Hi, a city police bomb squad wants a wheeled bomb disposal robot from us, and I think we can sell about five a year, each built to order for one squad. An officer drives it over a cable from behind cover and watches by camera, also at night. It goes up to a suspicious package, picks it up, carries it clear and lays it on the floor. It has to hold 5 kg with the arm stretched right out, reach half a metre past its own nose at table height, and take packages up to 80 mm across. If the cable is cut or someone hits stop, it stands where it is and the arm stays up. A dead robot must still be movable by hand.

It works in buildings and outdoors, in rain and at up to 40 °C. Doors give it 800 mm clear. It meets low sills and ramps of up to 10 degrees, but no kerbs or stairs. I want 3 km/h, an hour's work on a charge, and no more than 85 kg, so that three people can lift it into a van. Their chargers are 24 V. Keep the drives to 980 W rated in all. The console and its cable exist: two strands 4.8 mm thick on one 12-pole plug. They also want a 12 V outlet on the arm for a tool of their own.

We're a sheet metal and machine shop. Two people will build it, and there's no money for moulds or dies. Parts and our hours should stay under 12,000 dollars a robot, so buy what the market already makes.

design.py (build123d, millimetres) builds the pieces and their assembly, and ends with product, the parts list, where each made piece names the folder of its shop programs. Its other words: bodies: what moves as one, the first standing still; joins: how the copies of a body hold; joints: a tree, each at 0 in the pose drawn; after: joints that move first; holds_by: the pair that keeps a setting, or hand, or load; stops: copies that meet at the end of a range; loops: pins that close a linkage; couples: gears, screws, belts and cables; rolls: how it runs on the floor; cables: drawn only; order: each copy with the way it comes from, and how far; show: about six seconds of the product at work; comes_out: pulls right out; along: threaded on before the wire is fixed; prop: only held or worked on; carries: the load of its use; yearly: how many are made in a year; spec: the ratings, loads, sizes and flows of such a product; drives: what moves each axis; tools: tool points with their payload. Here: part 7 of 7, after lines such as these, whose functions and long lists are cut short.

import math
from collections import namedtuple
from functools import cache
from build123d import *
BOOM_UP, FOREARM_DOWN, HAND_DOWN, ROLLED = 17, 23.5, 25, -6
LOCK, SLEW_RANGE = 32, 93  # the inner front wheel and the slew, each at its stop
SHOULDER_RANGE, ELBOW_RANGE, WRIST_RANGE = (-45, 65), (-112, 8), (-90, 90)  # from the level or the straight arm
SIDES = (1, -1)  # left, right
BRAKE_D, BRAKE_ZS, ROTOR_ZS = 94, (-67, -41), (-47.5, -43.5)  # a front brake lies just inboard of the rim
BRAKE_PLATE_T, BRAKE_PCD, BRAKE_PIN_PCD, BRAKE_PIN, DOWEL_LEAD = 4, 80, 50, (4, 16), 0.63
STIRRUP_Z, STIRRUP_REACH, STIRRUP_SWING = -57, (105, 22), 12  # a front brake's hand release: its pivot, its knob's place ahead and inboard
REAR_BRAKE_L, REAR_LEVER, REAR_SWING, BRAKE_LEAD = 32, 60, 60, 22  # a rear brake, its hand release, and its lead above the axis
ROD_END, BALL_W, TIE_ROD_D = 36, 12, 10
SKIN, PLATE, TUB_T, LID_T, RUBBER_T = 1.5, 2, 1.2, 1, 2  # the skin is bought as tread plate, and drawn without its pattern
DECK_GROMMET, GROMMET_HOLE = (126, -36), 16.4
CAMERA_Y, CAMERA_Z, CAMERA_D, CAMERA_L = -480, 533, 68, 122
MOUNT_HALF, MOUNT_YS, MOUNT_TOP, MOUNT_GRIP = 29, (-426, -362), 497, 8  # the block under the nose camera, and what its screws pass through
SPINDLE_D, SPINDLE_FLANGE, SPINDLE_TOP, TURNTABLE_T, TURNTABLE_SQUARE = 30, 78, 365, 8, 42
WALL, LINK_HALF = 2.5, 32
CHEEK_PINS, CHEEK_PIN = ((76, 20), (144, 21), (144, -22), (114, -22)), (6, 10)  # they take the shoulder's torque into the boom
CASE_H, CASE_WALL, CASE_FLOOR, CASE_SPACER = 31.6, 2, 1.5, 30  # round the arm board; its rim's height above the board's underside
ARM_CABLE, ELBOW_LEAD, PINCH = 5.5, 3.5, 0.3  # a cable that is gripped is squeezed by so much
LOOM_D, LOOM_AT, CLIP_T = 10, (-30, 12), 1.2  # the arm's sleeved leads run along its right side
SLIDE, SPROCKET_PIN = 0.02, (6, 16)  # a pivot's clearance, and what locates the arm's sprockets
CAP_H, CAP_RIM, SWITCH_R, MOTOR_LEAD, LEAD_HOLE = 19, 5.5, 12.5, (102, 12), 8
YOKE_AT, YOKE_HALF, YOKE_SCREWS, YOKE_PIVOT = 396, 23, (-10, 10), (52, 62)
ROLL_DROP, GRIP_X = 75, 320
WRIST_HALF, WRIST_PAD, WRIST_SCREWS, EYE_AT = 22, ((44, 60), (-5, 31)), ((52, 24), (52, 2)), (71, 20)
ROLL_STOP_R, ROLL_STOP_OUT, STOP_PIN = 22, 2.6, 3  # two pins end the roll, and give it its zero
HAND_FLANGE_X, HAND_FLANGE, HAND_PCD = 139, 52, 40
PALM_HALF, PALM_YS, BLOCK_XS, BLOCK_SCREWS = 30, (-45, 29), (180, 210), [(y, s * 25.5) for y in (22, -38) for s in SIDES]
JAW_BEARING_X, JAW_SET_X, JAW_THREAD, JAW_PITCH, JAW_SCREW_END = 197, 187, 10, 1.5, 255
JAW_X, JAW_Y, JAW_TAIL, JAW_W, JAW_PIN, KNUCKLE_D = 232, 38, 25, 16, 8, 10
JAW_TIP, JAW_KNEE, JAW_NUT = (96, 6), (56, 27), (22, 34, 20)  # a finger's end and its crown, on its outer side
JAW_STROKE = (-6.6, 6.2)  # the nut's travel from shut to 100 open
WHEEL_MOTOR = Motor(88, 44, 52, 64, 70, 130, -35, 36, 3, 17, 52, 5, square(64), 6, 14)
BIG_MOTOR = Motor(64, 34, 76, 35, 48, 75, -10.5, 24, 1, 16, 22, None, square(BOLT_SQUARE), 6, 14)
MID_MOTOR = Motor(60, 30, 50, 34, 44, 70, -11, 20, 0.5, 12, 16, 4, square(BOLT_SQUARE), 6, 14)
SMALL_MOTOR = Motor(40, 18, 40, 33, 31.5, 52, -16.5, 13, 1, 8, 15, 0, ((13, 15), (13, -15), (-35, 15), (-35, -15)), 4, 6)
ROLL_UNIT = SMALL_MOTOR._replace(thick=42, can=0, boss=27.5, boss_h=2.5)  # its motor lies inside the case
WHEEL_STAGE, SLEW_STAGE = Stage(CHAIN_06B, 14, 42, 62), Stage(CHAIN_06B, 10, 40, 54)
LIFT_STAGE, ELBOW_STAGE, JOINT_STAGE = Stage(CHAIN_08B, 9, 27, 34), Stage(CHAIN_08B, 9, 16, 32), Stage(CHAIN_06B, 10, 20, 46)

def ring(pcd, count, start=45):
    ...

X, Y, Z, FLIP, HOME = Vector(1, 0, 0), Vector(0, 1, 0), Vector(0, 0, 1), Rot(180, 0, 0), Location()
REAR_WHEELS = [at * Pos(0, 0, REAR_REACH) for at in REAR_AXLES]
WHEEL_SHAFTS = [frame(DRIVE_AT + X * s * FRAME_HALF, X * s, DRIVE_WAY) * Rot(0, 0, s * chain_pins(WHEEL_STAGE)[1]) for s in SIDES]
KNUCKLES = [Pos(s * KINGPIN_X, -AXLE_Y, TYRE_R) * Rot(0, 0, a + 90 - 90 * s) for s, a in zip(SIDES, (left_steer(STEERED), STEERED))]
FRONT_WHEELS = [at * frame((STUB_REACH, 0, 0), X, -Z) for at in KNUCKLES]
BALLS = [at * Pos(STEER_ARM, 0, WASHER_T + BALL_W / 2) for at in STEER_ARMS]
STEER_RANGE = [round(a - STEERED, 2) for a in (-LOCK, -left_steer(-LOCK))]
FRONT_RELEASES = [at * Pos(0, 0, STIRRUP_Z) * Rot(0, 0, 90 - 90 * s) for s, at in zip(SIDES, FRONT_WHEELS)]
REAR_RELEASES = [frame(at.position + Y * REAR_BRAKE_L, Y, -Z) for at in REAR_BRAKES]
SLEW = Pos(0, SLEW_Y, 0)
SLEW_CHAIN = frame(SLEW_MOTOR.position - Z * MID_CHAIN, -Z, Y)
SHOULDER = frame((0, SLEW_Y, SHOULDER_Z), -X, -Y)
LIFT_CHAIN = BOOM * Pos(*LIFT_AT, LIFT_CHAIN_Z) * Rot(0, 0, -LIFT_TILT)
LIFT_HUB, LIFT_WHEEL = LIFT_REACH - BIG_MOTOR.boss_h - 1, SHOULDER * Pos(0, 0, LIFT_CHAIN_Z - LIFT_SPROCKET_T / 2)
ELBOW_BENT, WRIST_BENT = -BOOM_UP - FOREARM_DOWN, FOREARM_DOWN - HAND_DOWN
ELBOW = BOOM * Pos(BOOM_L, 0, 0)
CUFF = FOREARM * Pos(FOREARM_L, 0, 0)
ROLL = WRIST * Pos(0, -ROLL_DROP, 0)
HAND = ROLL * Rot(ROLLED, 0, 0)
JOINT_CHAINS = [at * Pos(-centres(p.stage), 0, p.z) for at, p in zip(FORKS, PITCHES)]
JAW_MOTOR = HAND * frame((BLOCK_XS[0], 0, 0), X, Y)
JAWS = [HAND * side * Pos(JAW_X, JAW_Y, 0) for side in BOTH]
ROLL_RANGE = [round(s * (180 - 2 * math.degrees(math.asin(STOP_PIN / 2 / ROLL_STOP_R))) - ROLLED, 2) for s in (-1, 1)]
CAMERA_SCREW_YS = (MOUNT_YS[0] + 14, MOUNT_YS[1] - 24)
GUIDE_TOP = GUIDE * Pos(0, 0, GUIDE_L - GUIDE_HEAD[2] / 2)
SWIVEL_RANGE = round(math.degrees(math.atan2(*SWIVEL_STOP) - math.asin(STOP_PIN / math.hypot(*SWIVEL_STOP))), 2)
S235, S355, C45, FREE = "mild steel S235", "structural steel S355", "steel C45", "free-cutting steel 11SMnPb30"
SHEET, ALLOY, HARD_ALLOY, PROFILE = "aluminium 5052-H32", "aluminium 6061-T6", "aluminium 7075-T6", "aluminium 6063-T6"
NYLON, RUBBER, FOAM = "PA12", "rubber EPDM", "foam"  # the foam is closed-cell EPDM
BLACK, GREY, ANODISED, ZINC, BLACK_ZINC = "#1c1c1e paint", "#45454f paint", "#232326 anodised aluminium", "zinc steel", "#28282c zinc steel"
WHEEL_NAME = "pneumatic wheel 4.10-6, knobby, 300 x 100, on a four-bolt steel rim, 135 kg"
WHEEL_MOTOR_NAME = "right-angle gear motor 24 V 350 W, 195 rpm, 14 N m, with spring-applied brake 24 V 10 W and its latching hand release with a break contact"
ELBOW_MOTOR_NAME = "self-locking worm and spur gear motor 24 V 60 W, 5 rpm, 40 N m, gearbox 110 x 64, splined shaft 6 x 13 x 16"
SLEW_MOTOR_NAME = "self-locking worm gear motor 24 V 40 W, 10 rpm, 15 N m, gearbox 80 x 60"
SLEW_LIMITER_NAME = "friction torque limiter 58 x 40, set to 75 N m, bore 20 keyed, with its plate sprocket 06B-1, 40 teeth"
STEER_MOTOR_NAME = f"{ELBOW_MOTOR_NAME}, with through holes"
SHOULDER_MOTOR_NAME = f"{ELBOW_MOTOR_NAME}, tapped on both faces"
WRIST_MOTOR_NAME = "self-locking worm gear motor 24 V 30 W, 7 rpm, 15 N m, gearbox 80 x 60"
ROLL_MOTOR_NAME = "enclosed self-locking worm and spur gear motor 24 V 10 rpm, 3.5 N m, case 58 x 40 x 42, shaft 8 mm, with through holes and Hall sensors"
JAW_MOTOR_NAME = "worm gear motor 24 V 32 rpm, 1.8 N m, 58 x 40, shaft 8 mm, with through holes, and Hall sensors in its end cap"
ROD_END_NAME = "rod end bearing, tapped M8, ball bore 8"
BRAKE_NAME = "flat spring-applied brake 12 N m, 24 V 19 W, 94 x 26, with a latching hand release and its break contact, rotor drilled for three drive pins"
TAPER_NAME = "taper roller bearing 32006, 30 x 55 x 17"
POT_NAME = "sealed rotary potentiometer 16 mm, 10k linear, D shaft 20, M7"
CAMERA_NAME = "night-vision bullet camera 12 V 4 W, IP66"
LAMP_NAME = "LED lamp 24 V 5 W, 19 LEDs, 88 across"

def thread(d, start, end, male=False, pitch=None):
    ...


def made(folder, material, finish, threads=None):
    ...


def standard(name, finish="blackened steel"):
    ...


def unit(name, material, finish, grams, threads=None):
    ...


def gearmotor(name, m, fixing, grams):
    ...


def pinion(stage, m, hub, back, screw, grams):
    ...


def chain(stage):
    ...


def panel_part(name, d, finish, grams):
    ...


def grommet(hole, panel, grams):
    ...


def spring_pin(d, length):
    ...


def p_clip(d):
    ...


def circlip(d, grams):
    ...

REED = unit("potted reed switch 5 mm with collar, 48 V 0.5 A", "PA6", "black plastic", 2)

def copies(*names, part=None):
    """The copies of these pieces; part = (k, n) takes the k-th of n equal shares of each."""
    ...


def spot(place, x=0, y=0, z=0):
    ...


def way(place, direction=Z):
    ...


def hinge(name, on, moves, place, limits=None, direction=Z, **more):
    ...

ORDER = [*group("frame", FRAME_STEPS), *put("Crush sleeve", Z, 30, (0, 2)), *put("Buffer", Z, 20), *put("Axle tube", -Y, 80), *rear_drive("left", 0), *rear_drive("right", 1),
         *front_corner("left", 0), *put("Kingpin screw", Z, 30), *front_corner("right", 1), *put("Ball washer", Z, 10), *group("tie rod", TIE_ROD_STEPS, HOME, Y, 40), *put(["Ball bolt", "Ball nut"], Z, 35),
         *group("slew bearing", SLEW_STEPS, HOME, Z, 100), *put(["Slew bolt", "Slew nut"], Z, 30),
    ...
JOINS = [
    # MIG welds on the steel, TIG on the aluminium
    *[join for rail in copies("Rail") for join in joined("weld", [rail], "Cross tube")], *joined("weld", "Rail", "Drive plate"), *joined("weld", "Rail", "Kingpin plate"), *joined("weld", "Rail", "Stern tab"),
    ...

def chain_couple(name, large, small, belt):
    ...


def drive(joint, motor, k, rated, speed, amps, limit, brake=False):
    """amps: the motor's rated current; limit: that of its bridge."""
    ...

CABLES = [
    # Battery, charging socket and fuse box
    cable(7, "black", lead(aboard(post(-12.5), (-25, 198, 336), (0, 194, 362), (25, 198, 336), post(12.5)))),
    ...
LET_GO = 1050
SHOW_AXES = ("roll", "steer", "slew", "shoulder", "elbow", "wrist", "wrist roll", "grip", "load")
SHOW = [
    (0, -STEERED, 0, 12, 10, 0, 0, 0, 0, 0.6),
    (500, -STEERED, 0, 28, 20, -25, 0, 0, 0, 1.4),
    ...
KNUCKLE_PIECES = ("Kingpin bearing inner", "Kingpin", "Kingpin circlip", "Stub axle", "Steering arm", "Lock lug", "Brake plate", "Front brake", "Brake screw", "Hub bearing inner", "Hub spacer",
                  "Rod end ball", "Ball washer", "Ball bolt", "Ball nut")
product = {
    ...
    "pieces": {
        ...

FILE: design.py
        "Case spacer": unit("male-female hexagon standoff M3 x 30 + 6, 5.5 across flats, brass", "brass", "brass", 6.68,
                            [thread(3, (0, 0, -0.75), (0, 0, -6), True), thread(3, (0, 0, CASE_SPACER), (0, 0, CASE_SPACER - 6))]),
        "Case lid": made("case_lid", NYLON, "black plastic"),
        "Case screw": standard("ISO7380 M3x6"),
        "Axle housing": made("axle_housing", ALLOY, ANODISED),
        "Axle tube": made("axle_tube", ALLOY, "aluminium"),
        "Housing screw": standard("ISO4762 M6x12"),
        "Axle bearing outer": standard("BEARING 6004", "steel"),
        "Axle bearing inner": standard("BEARING 6004", "steel"),
        "Axle spacer": made("axle_spacer", ALLOY, "aluminium"),
        "Rear axle": made("rear_axle", C45, ZINC),
        "Axle key": unit("parallel key DIN6885 A 6 x 6 x 36, steel C45", "steel C45", "steel", 10),
        "Sprocket hub": made("sprocket_hub", ALLOY, ANODISED),
        "Wheel sprocket": made("wheel_sprocket", C45, ZINC),
        "Wheel sprocket screw": standard("ISO4762 M6x16"),
        "Wheel hub": made("wheel_hub", ALLOY, ANODISED),
        "Axle washer": made("axle_washer", S355, ZINC),
        "Axle nut": standard("ISO7040 M12"),
        "Tyre": unit(WHEEL_NAME, "rubber", "black rubber", 1350),
        "Rim": unit(WHEEL_NAME, "steel", "black paint", 750),
        "Wheel bolt": standard("ISO4762 M8x16"),
        "Wheel motor": gearmotor(WHEEL_MOTOR_NAME, WHEEL_MOTOR, "front", 2700),
        "Wheel motor shaft": unit(WHEEL_MOTOR_NAME, "steel", "steel", 110),
        "Wheel brake": unit(WHEEL_MOTOR_NAME, "steel", "blackened steel", 450),
        "Rear release": unit(WHEEL_MOTOR_NAME, "steel", "zinc steel", 20),
        "Wheel motor screw": standard("ISO4762 M6x16"),
        "Wheel pinion": pinion(WHEEL_STAGE, WHEEL_MOTOR, 31, 22, 5, 110),
        "Wheel pinion screw": standard("ISO4026 M5x6"),
        "Wheel chain": chain(WHEEL_STAGE),
        "Wheel chain guard": made("wheel_chain_guard", SHEET, BLACK),
        "Wheel chain guard screw": standard("ISO7380 M5x8"),
        "Kingpin screw": standard("ISO4762 M6x16"),
        "Kingpin bearing outer": standard("BEARING 6004", "steel"),
        "Kingpin bearing inner": standard("BEARING 6004", "steel"),
        "Kingpin": made("kingpin", S355, BLACK),
        "Kingpin circlip": circlip(20, 1.3),
        "Kingpin key": unit("round-ended key 6 x 6 x 20, to DIN 6885 A", "steel C45", "steel", 5),
        "Torque limiter": unit("friction torque limiter coupling 50 x 45, set to 55 N m, bores 20 keyed and 6 x 13 x 16 splined", "steel", "blackened steel", 360),
        "Stub axle": made("stub_axle", S355, BLACK),
        "Steering arm": made("steering_arm", S355, BLACK),
        "Lock lug": made("lock_lug", S355, BLACK),
        "Brake plate": made("brake_plate", S355, BLACK),

        "Front brake": unit(BRAKE_NAME, "steel", "blackened steel", 830, [thread(5, (*p, BRAKE_ZS[0]), (*p, BRAKE_ZS[0] + 10)) for p in ring(BRAKE_PCD, 3, 0)]),
        "Brake rotor": unit(BRAKE_NAME, "steel", "steel", 100),
        "Front release": unit(BRAKE_NAME, "steel", "blackened steel", 32),
        "Brake screw": standard("ISO7380 M5x12"),
        "Front hub": made("front_hub", ALLOY, ANODISED),
        "Brake pin": unit("hardened dowel pin 4 m6 x 16, steel, ISO 8734", "hardened steel, 60 HRC", "ground steel", 1.58),
        "Hub bearing outer": standard("BEARING 6004", "steel"),
        "Hub bearing inner": standard("BEARING 6004", "steel"),
        "Hub spacer": made("hub_spacer", ALLOY, "aluminium"),
        "Tie rod": made("tie_rod", ALLOY, ANODISED),
        "Rod end": unit(ROD_END_NAME, "zinc steel", "blackened steel", 33, [thread(8, (ROD_END, 0, 0), (ROD_END - 16, 0, 0))]),
        "Rod end ball": unit(ROD_END_NAME, "bearing steel", "chrome", 10),
        "Jam nut": standard("ISO4035 M8"),
        "Ball washer": standard("ISO7089 M8", "zinc steel"),
        "Ball bolt": standard("ISO4762 M8x30"),
        "Ball nut": standard("ISO7040 M8"),
        "Steering motor": gearmotor(STEER_MOTOR_NAME, BIG_MOTOR, "through", 1400),
        "Steering motor shaft": unit(STEER_MOTOR_NAME, "steel", "steel", 50),
        "Motor pillar": made("motor_pillar", ALLOY, ANODISED),
        "Steering bolt": standard("ISO4762 M6x140"),
        "Steering coupler": made("steering_coupler", NYLON, "black plastic"),
        "Steering cap": made("steering_cap", NYLON, "black plastic"),
        "Steering cap screw": standard("ISO7380 M5x25"),
        "Steering cap nut": standard("ISO7040 M5"),
        "Slew housing": made("slew_housing", ALLOY, ANODISED),
        "Slew bolt": standard("ISO4762 M8x25"),
        "Slew nut": standard("ISO7040 M8"),
        "Slew cup": unit(TAPER_NAME, "bearing steel 100Cr6", "ground steel", 56),
        "Slew cone": unit(TAPER_NAME, "bearing steel 100Cr6", "ground steel", 114),
        "Slew seal": unit("steel sealing ring for taper roller bearing 32006", "zinc steel", "zinc steel", 5),
        "Slew spindle": made("slew_spindle", C45, ZINC),
        "Slew key": unit("round-ended key 6 x 6 x 32, to DIN 6885 A", "steel C45", "steel", 9),
        "Slew limiter": unit(SLEW_LIMITER_NAME, "steel", "blackened steel", 400),
        "Slew sprocket": unit(SLEW_LIMITER_NAME, "steel C45", "steel", 280),
        "Slew motor": gearmotor(SLEW_MOTOR_NAME, MID_MOTOR, "back", 1000),
        "Slew motor shaft": unit(SLEW_MOTOR_NAME, "steel", "steel", 25),
        "Slew motor screw": standard("ISO4762 M6x16"),
        "Slew pinion": pinion(SLEW_STAGE, MID_MOTOR, 20, 11.5, 4, 35),
        "Slew pinion screw": standard("ISO4026 M4x4"),
        "Slew chain": chain(SLEW_STAGE),
        "Slew switch": REED,
        "Sensor strap": made("sensor_strap", SHEET, BLACK),
        "Strap screw": standard("ISO7380 M6x16"),
        "Spindle set screw": standard("ISO4026 M3x4"),
        "Turntable": made("turntable", S235, BLACK),
        "Turntable bolt": standard("ISO4762 M8x20"),
        "Post": made("post", S355, BLACK),
        "Post head": made("post_head", S235, BLACK),
        "Chain guard": made("chain_guard", NYLON, "black plastic"),
        "Guard screw": standard("ISO4762 M4x12"),
        "Shoulder motor": gearmotor(SHOULDER_MOTOR_NAME, BIG_MOTOR, "both", 1400),
        "Shoulder motor shaft": unit(SHOULDER_MOTOR_NAME, "steel", "steel", 50),
        "Shoulder motor screw": standard("ISO7380 M6x20"),
        "Gearbox bracket": made("gearbox_bracket", ALLOY, ANODISED),
        "Bracket washer": standard("ISO7089 M6", "zinc steel"),
        "Bracket screw": standard("ISO7380 M6x20"),
        "Bracket cheek screw": standard("ISO10642 M4x12"),
        "Jack block": made("jack_block", ALLOY, "aluminium"),
        "Jack block screw": standard("ISO7380 M5x10"),
        "Jack screw": standard("ISO4017 M6x20"),
        "Shoulder pinion": pinion(LIFT_STAGE, BIG_MOTOR, 22, LIFT_HUB, 4, 68),
        "Shoulder pinion screw": standard("ISO4026 M4x4"),
        "Shoulder chain": chain(LIFT_STAGE),
        "Foot cover": made("foot_cover", NYLON, "black plastic"),
        "Foot screw": standard("ISO7380 M3x12"),
        "Cable cleat": made("cable_cleat", NYLON, "black plastic"),
        "Post washer": unit("body washer 6.4 x 28 x 2", "zinc steel", "zinc steel", 9),
        "Post screw": standard("ISO4762 M6x10"),
        "Cleat screw": standard("ISO4762 M6x12"),
        "Slew magnet": standard("MAGNET 4x2", "nickel"),
        "Shoulder axle": made("shoulder_axle", C45, ZINC),
        "Axle set screw": standard("ISO4026 M6x10"),
        "Shoulder spacer": made("shoulder_spacer", ALLOY, "aluminium"),
        "Shoulder seat": made("shoulder_seat", HARD_ALLOY, ANODISED),
        "Shoulder bearing outer": standard("BEARING 6004", "steel"),
        "Shoulder bearing inner": standard("BEARING 6004", "steel"),
        "Shoulder sprocket": made("shoulder_sprocket", C45, BLACK_ZINC),
        "Shoulder sprocket screw": standard("ISO10642 M6x16"),
        "Cheek": made("cheek", ALLOY, BLACK),
        "Right cheek": made("right_cheek", ALLOY, BLACK),
        "Shoulder pin": spring_pin(*SPROCKET_PIN),
        "Shoulder seat screw": standard("ISO7380 M6x10"),
        "Cheek screw": standard("ISO7380 M6x12"),
        "Cheek nut": standard("CLINCH M6", "zinc steel"),
        "Cheek pin": spring_pin(*CHEEK_PIN),
        "Tail bar": made("tail_bar", ALLOY, "aluminium"),
        "Tail bar screw": standard("ISO7380 M5x16"),
        "Left tail cover": made("left_tail_cover", NYLON, "black plastic"),
        "Right tail cover": made("right_tail_cover", NYLON, "black plastic"),
        "Tail cover screw": standard("ISO7380 M4x6", ZINC),
        "Socket stay": made("socket_stay", NYLON, "black plastic"),
        "Stay bolt": standard("ISO7380 M5x25", ZINC),
        "Stay screw": standard("ISO7380 M4x16"),
        "Tool socket": unit("sealed two-pole accessory socket 12 V, M16 neck, with its protective cap", "PA6", "black plastic", 28, [thread(16, (0, 0, -1), (0, 0, -16), True, 1.5)]),
        "Tool socket nut": unit("panel nut M16x1.5", "PA6", "black plastic", 2, [thread(16, (0, 0, 0), (0, 0, 5), False, 1.5)]),
        "Boom": made("boom", SHEET, BLACK),
        "Boom floor": made("boom_floor", SHEET, BLACK),
        "Forearm": made("forearm", SHEET, BLACK),
        "Forearm floor": made("forearm_floor", SHEET, BLACK),
        "Elbow motor": gearmotor(ELBOW_MOTOR_NAME, BIG_MOTOR, "back", 1400),
        "Elbow motor shaft": unit(ELBOW_MOTOR_NAME, "steel", "steel", 50),
        "Wrist motor": gearmotor(WRIST_MOTOR_NAME, MID_MOTOR, "back", 900),
        "Wrist motor shaft": unit(WRIST_MOTOR_NAME, "steel", "steel", 25),
        "Motor doubler": made("motor_doubler", ALLOY, BLACK),
        "Elbow motor screw": standard("ISO7380 M6x16"),
        "Jack bar": made("jack_bar", ALLOY, "aluminium"),
        "Jack bar screw": standard("ISO7380 M6x12"),
        "Elbow jack screw": standard("ISO4026 M8x30"),
        "Elbow jack nut": standard("ISO4035 M8"),
        "Wrist motor screw": standard("ISO7380 M6x16"),
        "Elbow pinion": pinion(ELBOW_STAGE, BIG_MOTOR, 22, 12, 4, 60),
        "Elbow pinion screw": standard("ISO4026 M4x4"),
        "Joint pinion": pinion(JOINT_STAGE, MID_MOTOR, 20, 11.5, 4, 35),
        "Joint pinion screw": standard("ISO4026 M4x4"),
        "Elbow chain": chain(ELBOW_STAGE),
        "Wrist chain": chain(JOINT_STAGE),
        "Joint seat": made("joint_seat", HARD_ALLOY, ANODISED),
        "Joint bearing outer": standard("BEARING 6002", "steel"),
        "Joint bearing inner": standard("BEARING 6002", "steel"),
        "Joint seat screw": standard("ISO7380 M4x8"),
        "Joint shaft": made("joint_shaft", C45, ZINC),
        "Lug set screw": standard("ISO4026 M5x16"),
        "Elbow sprocket": made("elbow_sprocket", C45, BLACK_ZINC),
        "Joint sprocket": made("joint_sprocket", C45, BLACK_ZINC),
        "Joint sprocket screw": standard("ISO7380 M5x14"),
        "Lug pin": spring_pin(*SPROCKET_PIN),
        "Elbow lug": made("elbow_lug", ALLOY, ANODISED),
        "Elbow lug screw": standard("ISO7380 M5x12"),
        "Link grommet": grommet(LEAD_HOLE, WALL, 0.3),
        "Loom grommet": unit(f"split cable grommet for a hole of {GROMMET_HOLE} in sheet of {CASE_WALL}", "rubber", "black rubber", 2),
        "Loom clip": p_clip(LOOM_D),
        "Loop clip": p_clip(LOOM_D),
        "Loop clip screw": standard("ISO7380 M4x8"),
        "Lead clip": p_clip(3),
        "Clip screw": standard("ISO7380 M4x8"),
        "Clip nut": standard("CLINCH M4", "zinc steel"),
        "Hand plug": unit("sealed in-line plug and socket, 6 pole, 12 x 58", "PA6", "white plastic", 9),
        "Wall clip": p_clip(ELBOW_LEAD),
        "Wall clip screw": standard("ISO7380 M4x12", "stainless steel"),
        "Wall clip nut": standard("ISO10511 M4"),
        "Shoulder cap": made("shoulder_cap", NYLON, "black plastic"),
        "Elbow cap": made("elbow_cap", NYLON, "black plastic"),
        "Wrist cap": made("wrist_cap", NYLON, "black plastic"),
        "Cap sleeve": made("cap_sleeve", FREE, ZINC),
        "Shoulder cap screw": standard("ISO7380 M6x16"),
        "Joint cap sleeve": made("joint_cap_sleeve", FREE, ZINC),
        "Joint cap screw": standard("ISO7380 M4x12"),
        "Potentiometer": unit(POT_NAME, "zinc steel", "black plastic", 7, [thread(7, (0, 0, -1), (0, 0, -7), True, 0.75)]),
        "Potentiometer shaft": unit(POT_NAME, "aluminium", "aluminium", 2),
        "Potentiometer nut": unit("panel nut M7x0.75", "brass", "nickel", 1, [thread(7, (0, 0, 0), (0, 0, 2.5), False, 0.75)]),
        "Magnet arm": made("magnet_arm", NYLON, "black plastic"),
        "Pivot set screw": standard("ISO4026 M3x8"),
        "Joint magnet": standard("MAGNET 4x2", "nickel"),
        "End switch": REED,
        "Wrist lug": made("wrist_lug", ALLOY, ANODISED),
        "Wrist strap": made("wrist_strap", S355, BLACK),
        "Wrist strap screw": standard("ISO7380 M5x12"),
        "Roll motor": gearmotor(ROLL_MOTOR_NAME, ROLL_UNIT, "through", 390),
        "Roll motor shaft": unit(ROLL_MOTOR_NAME, "steel", "steel", 10),
        "Roll motor screw": standard("ISO4762 M4x45"),
        "Roll housing": made("roll_housing", ALLOY, ANODISED),
        "Roll bearing outer": standard("BEARING 6804", "steel"),
        "Roll bearing inner": standard("BEARING 6804", "steel"),
        "Roll spindle": made("roll_spindle", C45, BLACK_ZINC),
        "Roll collar": made("roll_collar", FREE, ZINC),
        "Roll set screw": standard("ISO4026 M5x10"),
        "Roll stop": spring_pin(STOP_PIN, 8),
        "Palm": made("palm", ALLOY, ANODISED),
        "Palm screw": standard("ISO7380 M5x10"),
        "Jaw motor": gearmotor(JAW_MOTOR_NAME, SMALL_MOTOR, "through", 390),
        "Jaw motor shaft": unit(JAW_MOTOR_NAME, "steel", "steel", 10),
        "Jaw motor screw": standard("ISO4762 M4x35"),
        "Screw block": made("screw_block", ALLOY, ANODISED),
        "Block screw": standard("ISO4762 M4x40"),
        "Jaw bearing outer": standard("BEARING 6201", "steel"),
        "Jaw bearing inner": standard("BEARING 6201", "steel"),
        "Jaw screw": made("jaw_screw", C45, BLACK_ZINC, [thread(JAW_THREAD, (0, 0, BLOCK_XS[1] + 4), (0, 0, JAW_SCREW_END), True)]),
        "Jaw circlip": circlip(12, 0.5),
        "Jaw set screw": standard("ISO4026 M4x6"),
        "Jaw nut": made("jaw_nut", "phosphor bronze", "bronze", [thread(JAW_THREAD, (-JAW_NUT[0] / 2, 0, 0), (JAW_NUT[0] / 2, 0, 0))]),
        "Jaw stop": spring_pin(STOP_PIN, 16),
        "Jaw": made("jaw", ALLOY, ANODISED),
        "Jaw shoe": made("jaw_shoe", ALLOY, ANODISED),
        "Shoe bolt": standard("ISO7380 M4x12"),
        "Jaw pad": made("jaw_pad", RUBBER, "black rubber"),
        "Jaw pin": made("jaw_pin", C45, ZINC),
        "Jaw clip": standard("DIN6799 6"),
        "Bundle": {**unit("practice bundle of seven sticks", "card", "#8f8a3c paint", 450), "prop": True},
        "Black tape": {**unit("cloth tape 60 wide", "PVC", "black plastic", 8), "prop": True},
        "White tape": {**unit("masking tape 26 wide", "PVC", "white plastic", 3), "prop": True},
        "Wrist camera": unit("miniature bullet camera 12 V 1 W, IP66", "aluminium", "black paint", 45, [thread(4, (0, 0, WRIST_HALF), (0, 0, WRIST_HALF - 9))]),
        "Wrist knob": unit("fluted thumb screw M4 x 10", "steel", "black plastic", 6, [thread(4, (0, 0, 0), (0, 0, -10), True)]),
        "Camera yoke": made("camera_yoke", SHEET, BLACK),
        "Yoke camera": unit("bullet camera 12 V 2 W, IP66, with side pivots", "aluminium", "aluminium", 150, [thread(5, (s * YOKE_HALF, 0, 0), (s * (YOKE_HALF - 10), 0, 0)) for s in SIDES]),
        "Yoke pivot": standard("ISO7380 M5x10"),
        "Yoke screw": standard("ISO7380 M5x12"),
        "Yoke bolt": standard("ISO4762 M5x35"),
        "Yoke nut": standard("ISO7040 M5"),
        "Camera block": made("camera_block", NYLON, "black plastic"),
        "Camera plate": made("camera_plate", SHEET, "aluminium"),
        "Nose camera": unit(CAMERA_NAME, "aluminium", "black paint", 380, [thread(5, (0, MOUNT_TOP - CAMERA_Z, CAMERA_Y - y), (0, MOUNT_TOP - CAMERA_Z + 10, CAMERA_Y - y)) for y in CAMERA_SCREW_YS]),
        "Camera LEDs": unit(CAMERA_NAME, "PC", "grey plastic", 5),
        "Camera screw": standard("ISO7380 M5x16"),
        "Camera tie": unit("cable tie 4.8 x 300", "PA6", "#4a90d9 plastic", 2),
        "Mount screw": standard("ISO7380 M5x20"),
        "Mount nut": standard("ISO7040 M5"),
        "Deck": made("deck", SHEET, GREY),
        "Nose": made("nose", SHEET, GREY),
        "Deck dam": made("deck_dam", FOAM, "black rubber"),
        "Left side": made("left_side", SHEET, GREY),
        "Right side": made("right_side", SHEET, GREY),
        "Left corner": made("left_corner", SHEET, GREY),
        "Right corner": made("right_corner", SHEET, GREY),
        "Rear plate": made("rear_plate", SHEET, GREY),
        "Fender": made("fender", SHEET, GREY),
        "Hull screw": standard("ISO7380 M6x10"),
        "Stern screw": standard("ISO7380 M6x10"),
        "Hull nut": standard("CLINCH M5", "zinc steel"),
        "Nose nut": standard("CLINCH M5", "zinc steel"),
        "Nose screw": standard("ISO7380 M5x8"),
        "Hatch": made("hatch", SHEET, GREY),
        "Hatch gasket": made("hatch_gasket", FOAM, "black rubber"),
        "Handle": made("handle", SHEET, GREY),
        "Hatch screw": standard("ISO7380 M5x10", "stainless steel"),
        "Fuse cradle": made("fuse_cradle", SHEET, GREY),
        "Fuse box nut": standard("CLINCH M4", "zinc steel"),
        "Fuse box": unit("sealed fuse box 32 V with snap-on cover, 60 A breaker, 10 blade fuses in two groups and negative bar", "PA6", "black plastic", 250),
        "Fuse box screw": standard("ISO7380 M4x8"),
        "Cowl": made("cowl", SHEET, GREY),
        "Cowl screw": standard("ISO7380 M5x8"),
        "Boot": made("boot", RUBBER, "black rubber"),
        "Deck ring": made("deck_ring", RUBBER, "black rubber"),
        "Grommet": grommet(GROMMET_HOLE, SKIN, 2),
        "Lamp grommet": grommet(LEAD_HOLE, SKIN, 0.3),
        "Lamp bracket": made("lamp_bracket", SHEET, BLACK),
        "Lamp screw": standard("ISO7380 M5x8"),
        "Lamp": unit(LAMP_NAME, "PC", "black plastic", 130),
        "Lamp bezel": unit(LAMP_NAME, "PC", "#f0a020 plastic", 25),
        "Lamp reflector": unit(LAMP_NAME, "PC", "chrome", 20),
        "Lamp pivot": standard("ISO4762 M6x30"),
        "Lamp nut": standard("ISO7040 M6"),
        "Stop button": panel_part("emergency stop button 22 mm, 40 mm head, twist release, 2 NC", 22, "red plastic", 60),
        "Isolator": panel_part("battery isolator switch 48 V 100 A, 22 mm", 22, "black plastic", 120),
        "Charge socket": panel_part("sealed charging socket 2 pole 10 A, 22 mm, with cap and a break contact that the plug opens", 22, "black plastic", 35),
        "Panel nut": unit("panel nut M22x1.5", "PA6", "black plastic", 3, [thread(22, (0, 0, 0), (0, 0, 5), False, 1.5)]),
        "Gland": panel_part("cable gland M16x1.5, with an insert for two cables", 16, "black plastic", 8),
        "Gland nut": unit("panel nut M16x1.5", "PA6", "black plastic", 2, [thread(16, (0, 0, 0), (0, 0, 5), False, 1.5)]),
        "Mast": made("mast", PROFILE, "#b02a1e paint"),
        "Mast plug": unit("tube plug 25 x 25", "LDPE", "black plastic", 4),
        "Mast bolt": standard("ISO4762 M6x35"),
        "Mast tie": unit("cable tie 4.8 x 200", "PA6", "white plastic", 1),
        "Guide foot": made("guide_foot", S355, BLACK),
        "Guide foot screw": standard("ISO7380 M6x16"),
        "Stern nut": standard("ISO7040 M6"),
        "Guide sleeve": made("guide_sleeve", PROFILE, BLACK),
        "Guide bolt": standard("ISO4762 M6x35"),
        "Guide nut": standard("ISO7040 M6"),
        "Guide tube": made("guide_tube", PROFILE, "aluminium"),
        "Lap bolt": standard("ISO4762 M5x30"),
        "Lap nut": standard("ISO7040 M5"),
        "Guide tie": unit("cable tie 2.5 x 150, which breaks at 80 N", "PA6", "#4a90d9 plastic", 0.4),
        "Guide pivot": made("guide_pivot", C45, ZINC),
        "Guide pin": spring_pin(STOP_PIN, 24),
        "Guide head": made("guide_head", ALLOY, "#55565a anodised aluminium"),
        "Guide stop": spring_pin(STOP_PIN, 16),
        "Guide knob": unit("thumb screw M6 x 15", "steel", "black plastic", 12, [thread(6, (0, 0, 0), (0, 0, -15), True)]),
        "Tether rod": made("tether_rod", HARD_ALLOY, ANODISED),
        "Rod set screw": standard("ISO4026 M5x12"),
        "Rod tie": unit("cable tie 2.5 x 100, which breaks at 80 N", "PA6", "white plastic", 0.3),
        "Tether socket": unit("sealed in-line socket 12 pole, with foot", "PA6", "black plastic", 30, [thread(14, (0, 0, 0), (0, 0, -10), False, 1)]),
        "Socket screw": standard("ISO7380 M6x16"),
        "Tether plug": unit("sealed cable plug 12 pole", "PA6", "black plastic", 25, [thread(14, (0, 0, 0), (0, 0, -8), True, 1)]),
        "Cable grip": unit("wire mesh cable grip 8 to 11 mm with one loop, 2 kN", "stainless steel", "stainless steel", 25),
    },
    "bodies": {
        "chassis": copies("Rail"),
        "boom": [*copies("Shoulder seat", "Shoulder bearing outer", "Shoulder motor", "Shoulder motor screw", "Shoulder chain", "Jack block", "Jack block screw", "Jack screw", "Cheek", "Right cheek",
            "Gearbox bracket", "Bracket washer", "Bracket screw", "Bracket cheek screw",
            "Shoulder seat screw", "Cheek screw", "Cheek nut", "Cheek pin", "Tail bar", "Tail bar screw", "Left tail cover", "Right tail cover", "Tail cover screw", "Socket stay", "Stay bolt", "Stay screw",
            "Tool socket", "Tool socket nut", "Boom", "Boom floor", "Elbow motor", "Elbow motor screw", "Jack bar", "Jack bar screw", "Elbow jack screw", "Elbow jack nut", "Elbow chain", "Shoulder cap",
            "Elbow cap", "Cap sleeve", "Shoulder cap screw", "Yoke screw"), "Motor doubler-1", "Motor doubler-3", "Loop clip-2", "Loop clip screw-2",
            *copies("Joint seat", "Joint bearing outer", "Joint seat screw", "Joint cap sleeve", "Joint cap screw", "Camera yoke",
            "Yoke camera", "Yoke pivot", "Yoke nut", part=(0, 2)), *copies("Potentiometer")[:2], *copies("Potentiometer nut")[:2], *copies("Wall clip", "Wall clip screw", "Wall clip nut", part=(4, 5)),
            *copies("End switch")[:4], *copies("Loom clip")[:3], *copies("Clip screw")[:3], "Clip nut-1"],
        "left rear wheel": [*copies("Axle bearing inner", "Axle spacer", "Rear axle", "Axle key", "Sprocket hub", "Wheel sprocket", "Wheel sprocket screw", "Wheel hub", part=(0, 2)),
            *copies("Axle washer", "Axle nut", part=(0, 5)), *copies("Tyre", "Rim", "Wheel bolt", part=(0, 4))],
        "right rear wheel": [*copies("Axle bearing inner", "Axle spacer", "Rear axle", "Axle key", "Sprocket hub", "Wheel sprocket", "Wheel sprocket screw", "Wheel hub", part=(1, 2)),
            *copies("Axle washer", "Axle nut", part=(1, 5)), *copies("Tyre", "Rim", "Wheel bolt", part=(1, 4))],
        "left knuckle": [*copies("Axle washer", "Axle nut", part=(2, 5)), *copies(*KNUCKLE_PIECES, part=(0, 2)), "Steering coupler-1", "Potentiometer shaft-4"],
        "right knuckle": [*copies("Axle washer", "Axle nut", part=(3, 5)), *copies(*KNUCKLE_PIECES, part=(1, 2)), *copies("Kingpin key", "Torque limiter", "Steering motor shaft")],
        "turret": [*copies("Axle washer", "Axle nut", part=(4, 5)), *copies("Slew cone", "Slew seal", "Slew spindle", "Slew key", "Slew limiter", "Slew sprocket", "Spindle set screw", "Turntable", "Turntable bolt", "Post",
            "Post head", "Chain guard", "Guard screw", "Shoulder sprocket", "Shoulder sprocket screw", "Shoulder pin", "Foot cover", "Foot screw",
            "Cable cleat", "Post washer", "Post screw", "Cleat screw", "Slew magnet", "Shoulder axle", "Axle set screw", "Shoulder spacer", "Shoulder bearing inner"), "Potentiometer shaft-1",
            "Potentiometer shaft-5", "Magnet arm-1", "Pivot set screw-1", "Joint magnet-1", "Loop clip-1", "Loop clip screw-1"],
        "left front wheel": [*copies("Tyre", "Rim", "Wheel bolt", part=(2, 4)), *copies("Front hub", "Hub bearing outer", "Brake pin", "Brake rotor", part=(0, 2))],
        "right front wheel": [*copies("Tyre", "Rim", "Wheel bolt", part=(3, 4)), *copies("Front hub", "Hub bearing outer", "Brake pin", "Brake rotor", part=(1, 2))],
        "left pinion": [*copies("Wheel motor shaft", "Wheel pinion", "Wheel pinion screw", part=(0, 2))],
        "right pinion": [*copies("Wheel motor shaft", "Wheel pinion", "Wheel pinion screw", part=(1, 2))],
        **{f"{side} {end.lower()} release": [f"{end} release-{k}"] for end in ("Front", "Rear") for k, side in enumerate(("left", "right"), 1)},
        "tie rod": [*copies("Tie rod", "Rod end", "Jam nut")],
        "slew pinion": [*copies("Slew motor shaft", "Slew pinion", "Slew pinion screw")],
        "shoulder pinion": [*copies("Shoulder motor shaft", "Shoulder pinion", "Shoulder pinion screw")],
        "forearm": [*copies("Forearm", "Forearm floor", "Wrist motor", "Wrist motor screw", "Wrist chain", "Elbow lug", "Elbow lug screw", "Elbow sprocket", "Wrist cap", "Link grommet"),
            "Motor doubler-2", *copies("Joint seat", "Joint bearing outer", "Joint seat screw", "Joint cap sleeve", "Joint cap screw", part=(1, 2)),
            *copies("Joint bearing inner", "Joint shaft", "Lug set screw", "Joint sprocket screw", "Lug pin", part=(0, 2)), *copies("Potentiometer", "Potentiometer nut", part=(2, 5)),
            *copies("End switch")[4:], *copies("Loom clip")[3:5], *copies("Clip screw")[3:5], "Clip nut-2", "Potentiometer shaft-2", "Magnet arm-2", "Pivot set screw-2", "Joint magnet-2"],
        "elbow pinion": [*copies("Elbow motor shaft", "Elbow pinion", "Elbow pinion screw")],
        "wrist pinion": [*copies("Wrist motor shaft", "Joint pinion", "Joint pinion screw")],
        "wrist": [*copies("Joint bearing inner", "Joint shaft", "Lug set screw", "Joint sprocket screw", "Lug pin", part=(1, 2)), *copies("Joint sprocket", "Wrist lug", "Wrist strap",
            "Wrist strap screw", "Roll motor", "Roll motor screw", "Roll housing", "Roll bearing outer", "Wrist camera", "Wrist knob", "Hand plug"), *copies("Loom clip")[5:],
            *copies("Clip screw")[5:7], *copies("Clip nut")[2:4], "Roll stop-1", "Potentiometer shaft-3", "Magnet arm-3", "Pivot set screw-3", "Joint magnet-3"],
        "hand": [*copies("Roll motor shaft", "Roll bearing inner", "Roll spindle", "Roll collar", "Roll set screw", "Palm", "Palm screw", "Jaw motor", "Jaw motor screw", "Screw block",
            "Block screw", "Jaw bearing outer", "Jaw pin", "Jaw clip", "Lead clip"), "Clip screw-8", "Roll stop-2"],
        "jaw screw": [*copies("Jaw motor shaft", "Jaw bearing inner", "Jaw screw", "Jaw circlip", "Jaw set screw", "Jaw stop")],
        "jaw nut": [*copies("Jaw nut")],
        "upper jaw": [*copies("Jaw", "Jaw shoe", "Shoe bolt", "Jaw pad", part=(0, 2))],
        "lower jaw": [*copies("Jaw", "Jaw shoe", "Shoe bolt", "Jaw pad", part=(1, 2))],
        "guide head": [*copies("Guide head", "Guide stop", "Guide knob", "Tether rod", "Rod set screw", "Rod tie")],
        "bundle": [*copies("Bundle", "Black tape", "White tape")],
    },
    "joins": JOINS,
    "joints": [
        *[hinge(f"{side} wheel", "chassis", f"{side} rear wheel", Pos(at.position), direction=X) for side, at in zip(("left", "right"), REAR_WHEELS)],
        *[hinge(f"{side} wheel motor", "chassis", f"{side} pinion", Pos(at.position), direction=X) for side, at in zip(("left", "right"), WHEEL_SHAFTS)],
        hinge("steer", "chassis", "right knuckle", KNUCKLES[1], STEER_RANGE),
        hinge("left kingpin", "chassis", "left knuckle", KNUCKLES[0]),
        hinge("tie rod", "right knuckle", "tie rod", BALLS[1]),
        *[hinge(f"{side} front wheel", f"{side} knuckle", f"{side} front wheel", at, direction=Z * s) for side, at, s in zip(("left", "right"), FRONT_WHEELS, SIDES)],
        *[hinge(f"{side} front release", f"{side} knuckle", f"{side} front release", at, (0, STIRRUP_SWING), X, holds_by=[f"Front brake-{k}", f"Front release-{k}"])
          for k, side, at in zip((1, 2), ("left", "right"), FRONT_RELEASES)],
        *[hinge(f"{side} rear release", "chassis", f"{side} rear release", at, (0, REAR_SWING), Z * s, holds_by=[f"Wheel brake-{k}", f"Rear release-{k}"])
          for k, side, at, s in zip((1, 2), ("left", "right"), REAR_RELEASES, SIDES)],
        hinge("slew", "chassis", "turret", SLEW * Pos(0, 0, SPINDLE_TOP), (-SLEW_RANGE, SLEW_RANGE)),
        hinge("slew motor", "chassis", "slew pinion", SLEW_CHAIN, direction=-Z),
        hinge("shoulder", "turret", "boom", SHOULDER, [a - BOOM_UP for a in SHOULDER_RANGE]),
        hinge("shoulder motor", "boom", "shoulder pinion", LIFT_CHAIN),
        hinge("elbow", "boom", "forearm", ELBOW, [a - ELBOW_BENT for a in ELBOW_RANGE]),
        hinge("elbow motor", "boom", "elbow pinion", JOINT_CHAINS[0]),
        hinge("wrist", "forearm", "wrist", CUFF, [a - WRIST_BENT for a in WRIST_RANGE]),
        hinge("wrist motor", "forearm", "wrist pinion", JOINT_CHAINS[1]),
        hinge("wrist roll", "wrist", "hand", ROLL * Pos(HAND_FLANGE_X, 0, 0), ROLL_RANGE, X),
        hinge("grip", "hand", "jaw screw", JAW_MOTOR, [360 * s / JAW_PITCH for s in JAW_STROKE], -Z),
        {"name": "jaw nut", "type": "slide", "on": "hand", "moves": "jaw nut", "at": spot(HAND, JAW_X), "axis": way(HAND, X), "range": list(JAW_STROKE)},
        *[hinge(name, "hand", name, at) for name, at in zip(("upper jaw", "lower jaw"), JAWS)],
        hinge("guide swivel", "chassis", "guide head", GUIDE_TOP, (-SWIVEL_RANGE, SWIVEL_RANGE), holds_by="load"),
        {"name": "load", "type": "slide", "on": "hand", "moves": "bundle", "at": spot(HAND, GRIP_X), "axis": way(HAND, X), "range": [0, 80], "comes_out": True, "after": {"grip": LET_GO},
         "holds_by": "load"},  # with the jaws open, the package falls out
    ],
    "stops": [
        *[{"joint": "steer", "at": at, "between": [f"Lock lug-{k}", f"Lock tab-{k}"]} for at, k in zip(STEER_RANGE, (2, 1))],
        *[{"joint": "slew", "at": s * SLEW_RANGE, "between": ["Turntable-1", "Slew stop-1"]} for s in SIDES],
        *[{"joint": "wrist roll", "at": at, "between": copies("Roll stop")} for at in ROLL_RANGE],
        {"joint": "jaw nut", "at": JAW_STROKE[1], "between": ["Jaw nut-1", "Jaw stop-1"]},
        *[{"joint": "guide swivel", "at": s * SWIVEL_RANGE, "between": [f"Guide stop-{k}", "Guide pin-1"]} for k, s in enumerate(SIDES, 1)],
    ],
    "loops": [
        {"between": ["tie rod", "left knuckle"], "at": spot(BALLS[0]), "axis": [0, 0, 1]},
        *[{"between": ["jaw nut", name], "type": "slot", "at": spot(at, 0, -JAW_TAIL), "axis": way(at), "along": way(at, Y)} for name, at in zip(("upper jaw", "lower jaw"), JAWS)],
    ],
    "couples": [
        *[chain_couple(f"{side} wheel", f"Wheel sprocket-{k}", f"Wheel pinion-{k}", f"Wheel chain-{k}") for k, side in enumerate(("left", "right"), 1)],
        chain_couple("slew", "Slew sprocket-1", "Slew pinion-1", "Slew chain-1"),
        chain_couple("shoulder", "Shoulder sprocket-1", "Shoulder pinion-1", "Shoulder chain-1"),
        chain_couple("elbow", "Elbow sprocket-1", "Elbow pinion-1", "Elbow chain-1"),
        chain_couple("wrist", "Joint sprocket-1", "Joint pinion-1", "Wrist chain-1"),
        {"follows": "jaw nut", "drive": "grip", "ratio": JAW_PITCH / 360, "between": ["Jaw nut-1", "Jaw screw-1"]},
    ],
    # Ratings: the gearmotor's torque x the chain's ratio x 0.95; peaks are those at the bridges' current limits. The worms lock themselves, and need no brakes.
    # The controller keeps the arm off the hull and the nose camera. Each joint has its whole range with the arm raised or swung aside.
    "drives": [
        drive("left wheel", "Wheel motor", 1, 40, 390, 14.6, 27, True), drive("right wheel", "Wheel motor", 2, 40, 390, 14.6, 27, True), drive("steer", "Steering motor", 1, 40, 30, 2.5, 3.2),
        drive("slew", "Slew motor", 1, 57, 15, 1.7, 2.2), drive("shoulder", "Shoulder motor", 1, 114, 10, 2.5, 3.2), drive("elbow", "Elbow motor", 1, 67, 16, 2.5, 3.2),
        drive("wrist", "Wrist motor", 1, 28, 21, 1.25, 2.2), drive("wrist roll", "Roll motor", 1, 3.5, 48, 0.55, 1), drive("grip", "Jaw motor", 1, 1.8, 192, 0.55, 1),
    ],
    "tools": [{"on": "Palm-1", "at": spot(HAND, GRIP_X), "payload_kg": 5}],
    "carries": [{"on": ["Jaw pad-2"], "newtons": 50}],
    "rolls": {"along": [0, -1, 0], "wheels": [["left wheel", "Tyre-1"], ["right wheel", "Tyre-2"], ["left front wheel", "Tyre-3"], ["right front wheel", "Tyre-4"]]},
    "cables": CABLES,
    "order": ORDER,
    "show": [{"move": dict(zip(SHOW_AXES, pose)), "seconds": seconds} for *pose, seconds in SHOW],
    "spec": {"grams": 67800, "volts": 24, "watts": 980,
             "work": [{"drive": "grip", "by": "motor", "out": "jaw nut", "travel": JAW_STROKE[1] - JAW_STROKE[0], "newtons": 1400, "rated": 1800}]},  # the jaw motor's rated 1.8 N m: 200 N at the pads
}
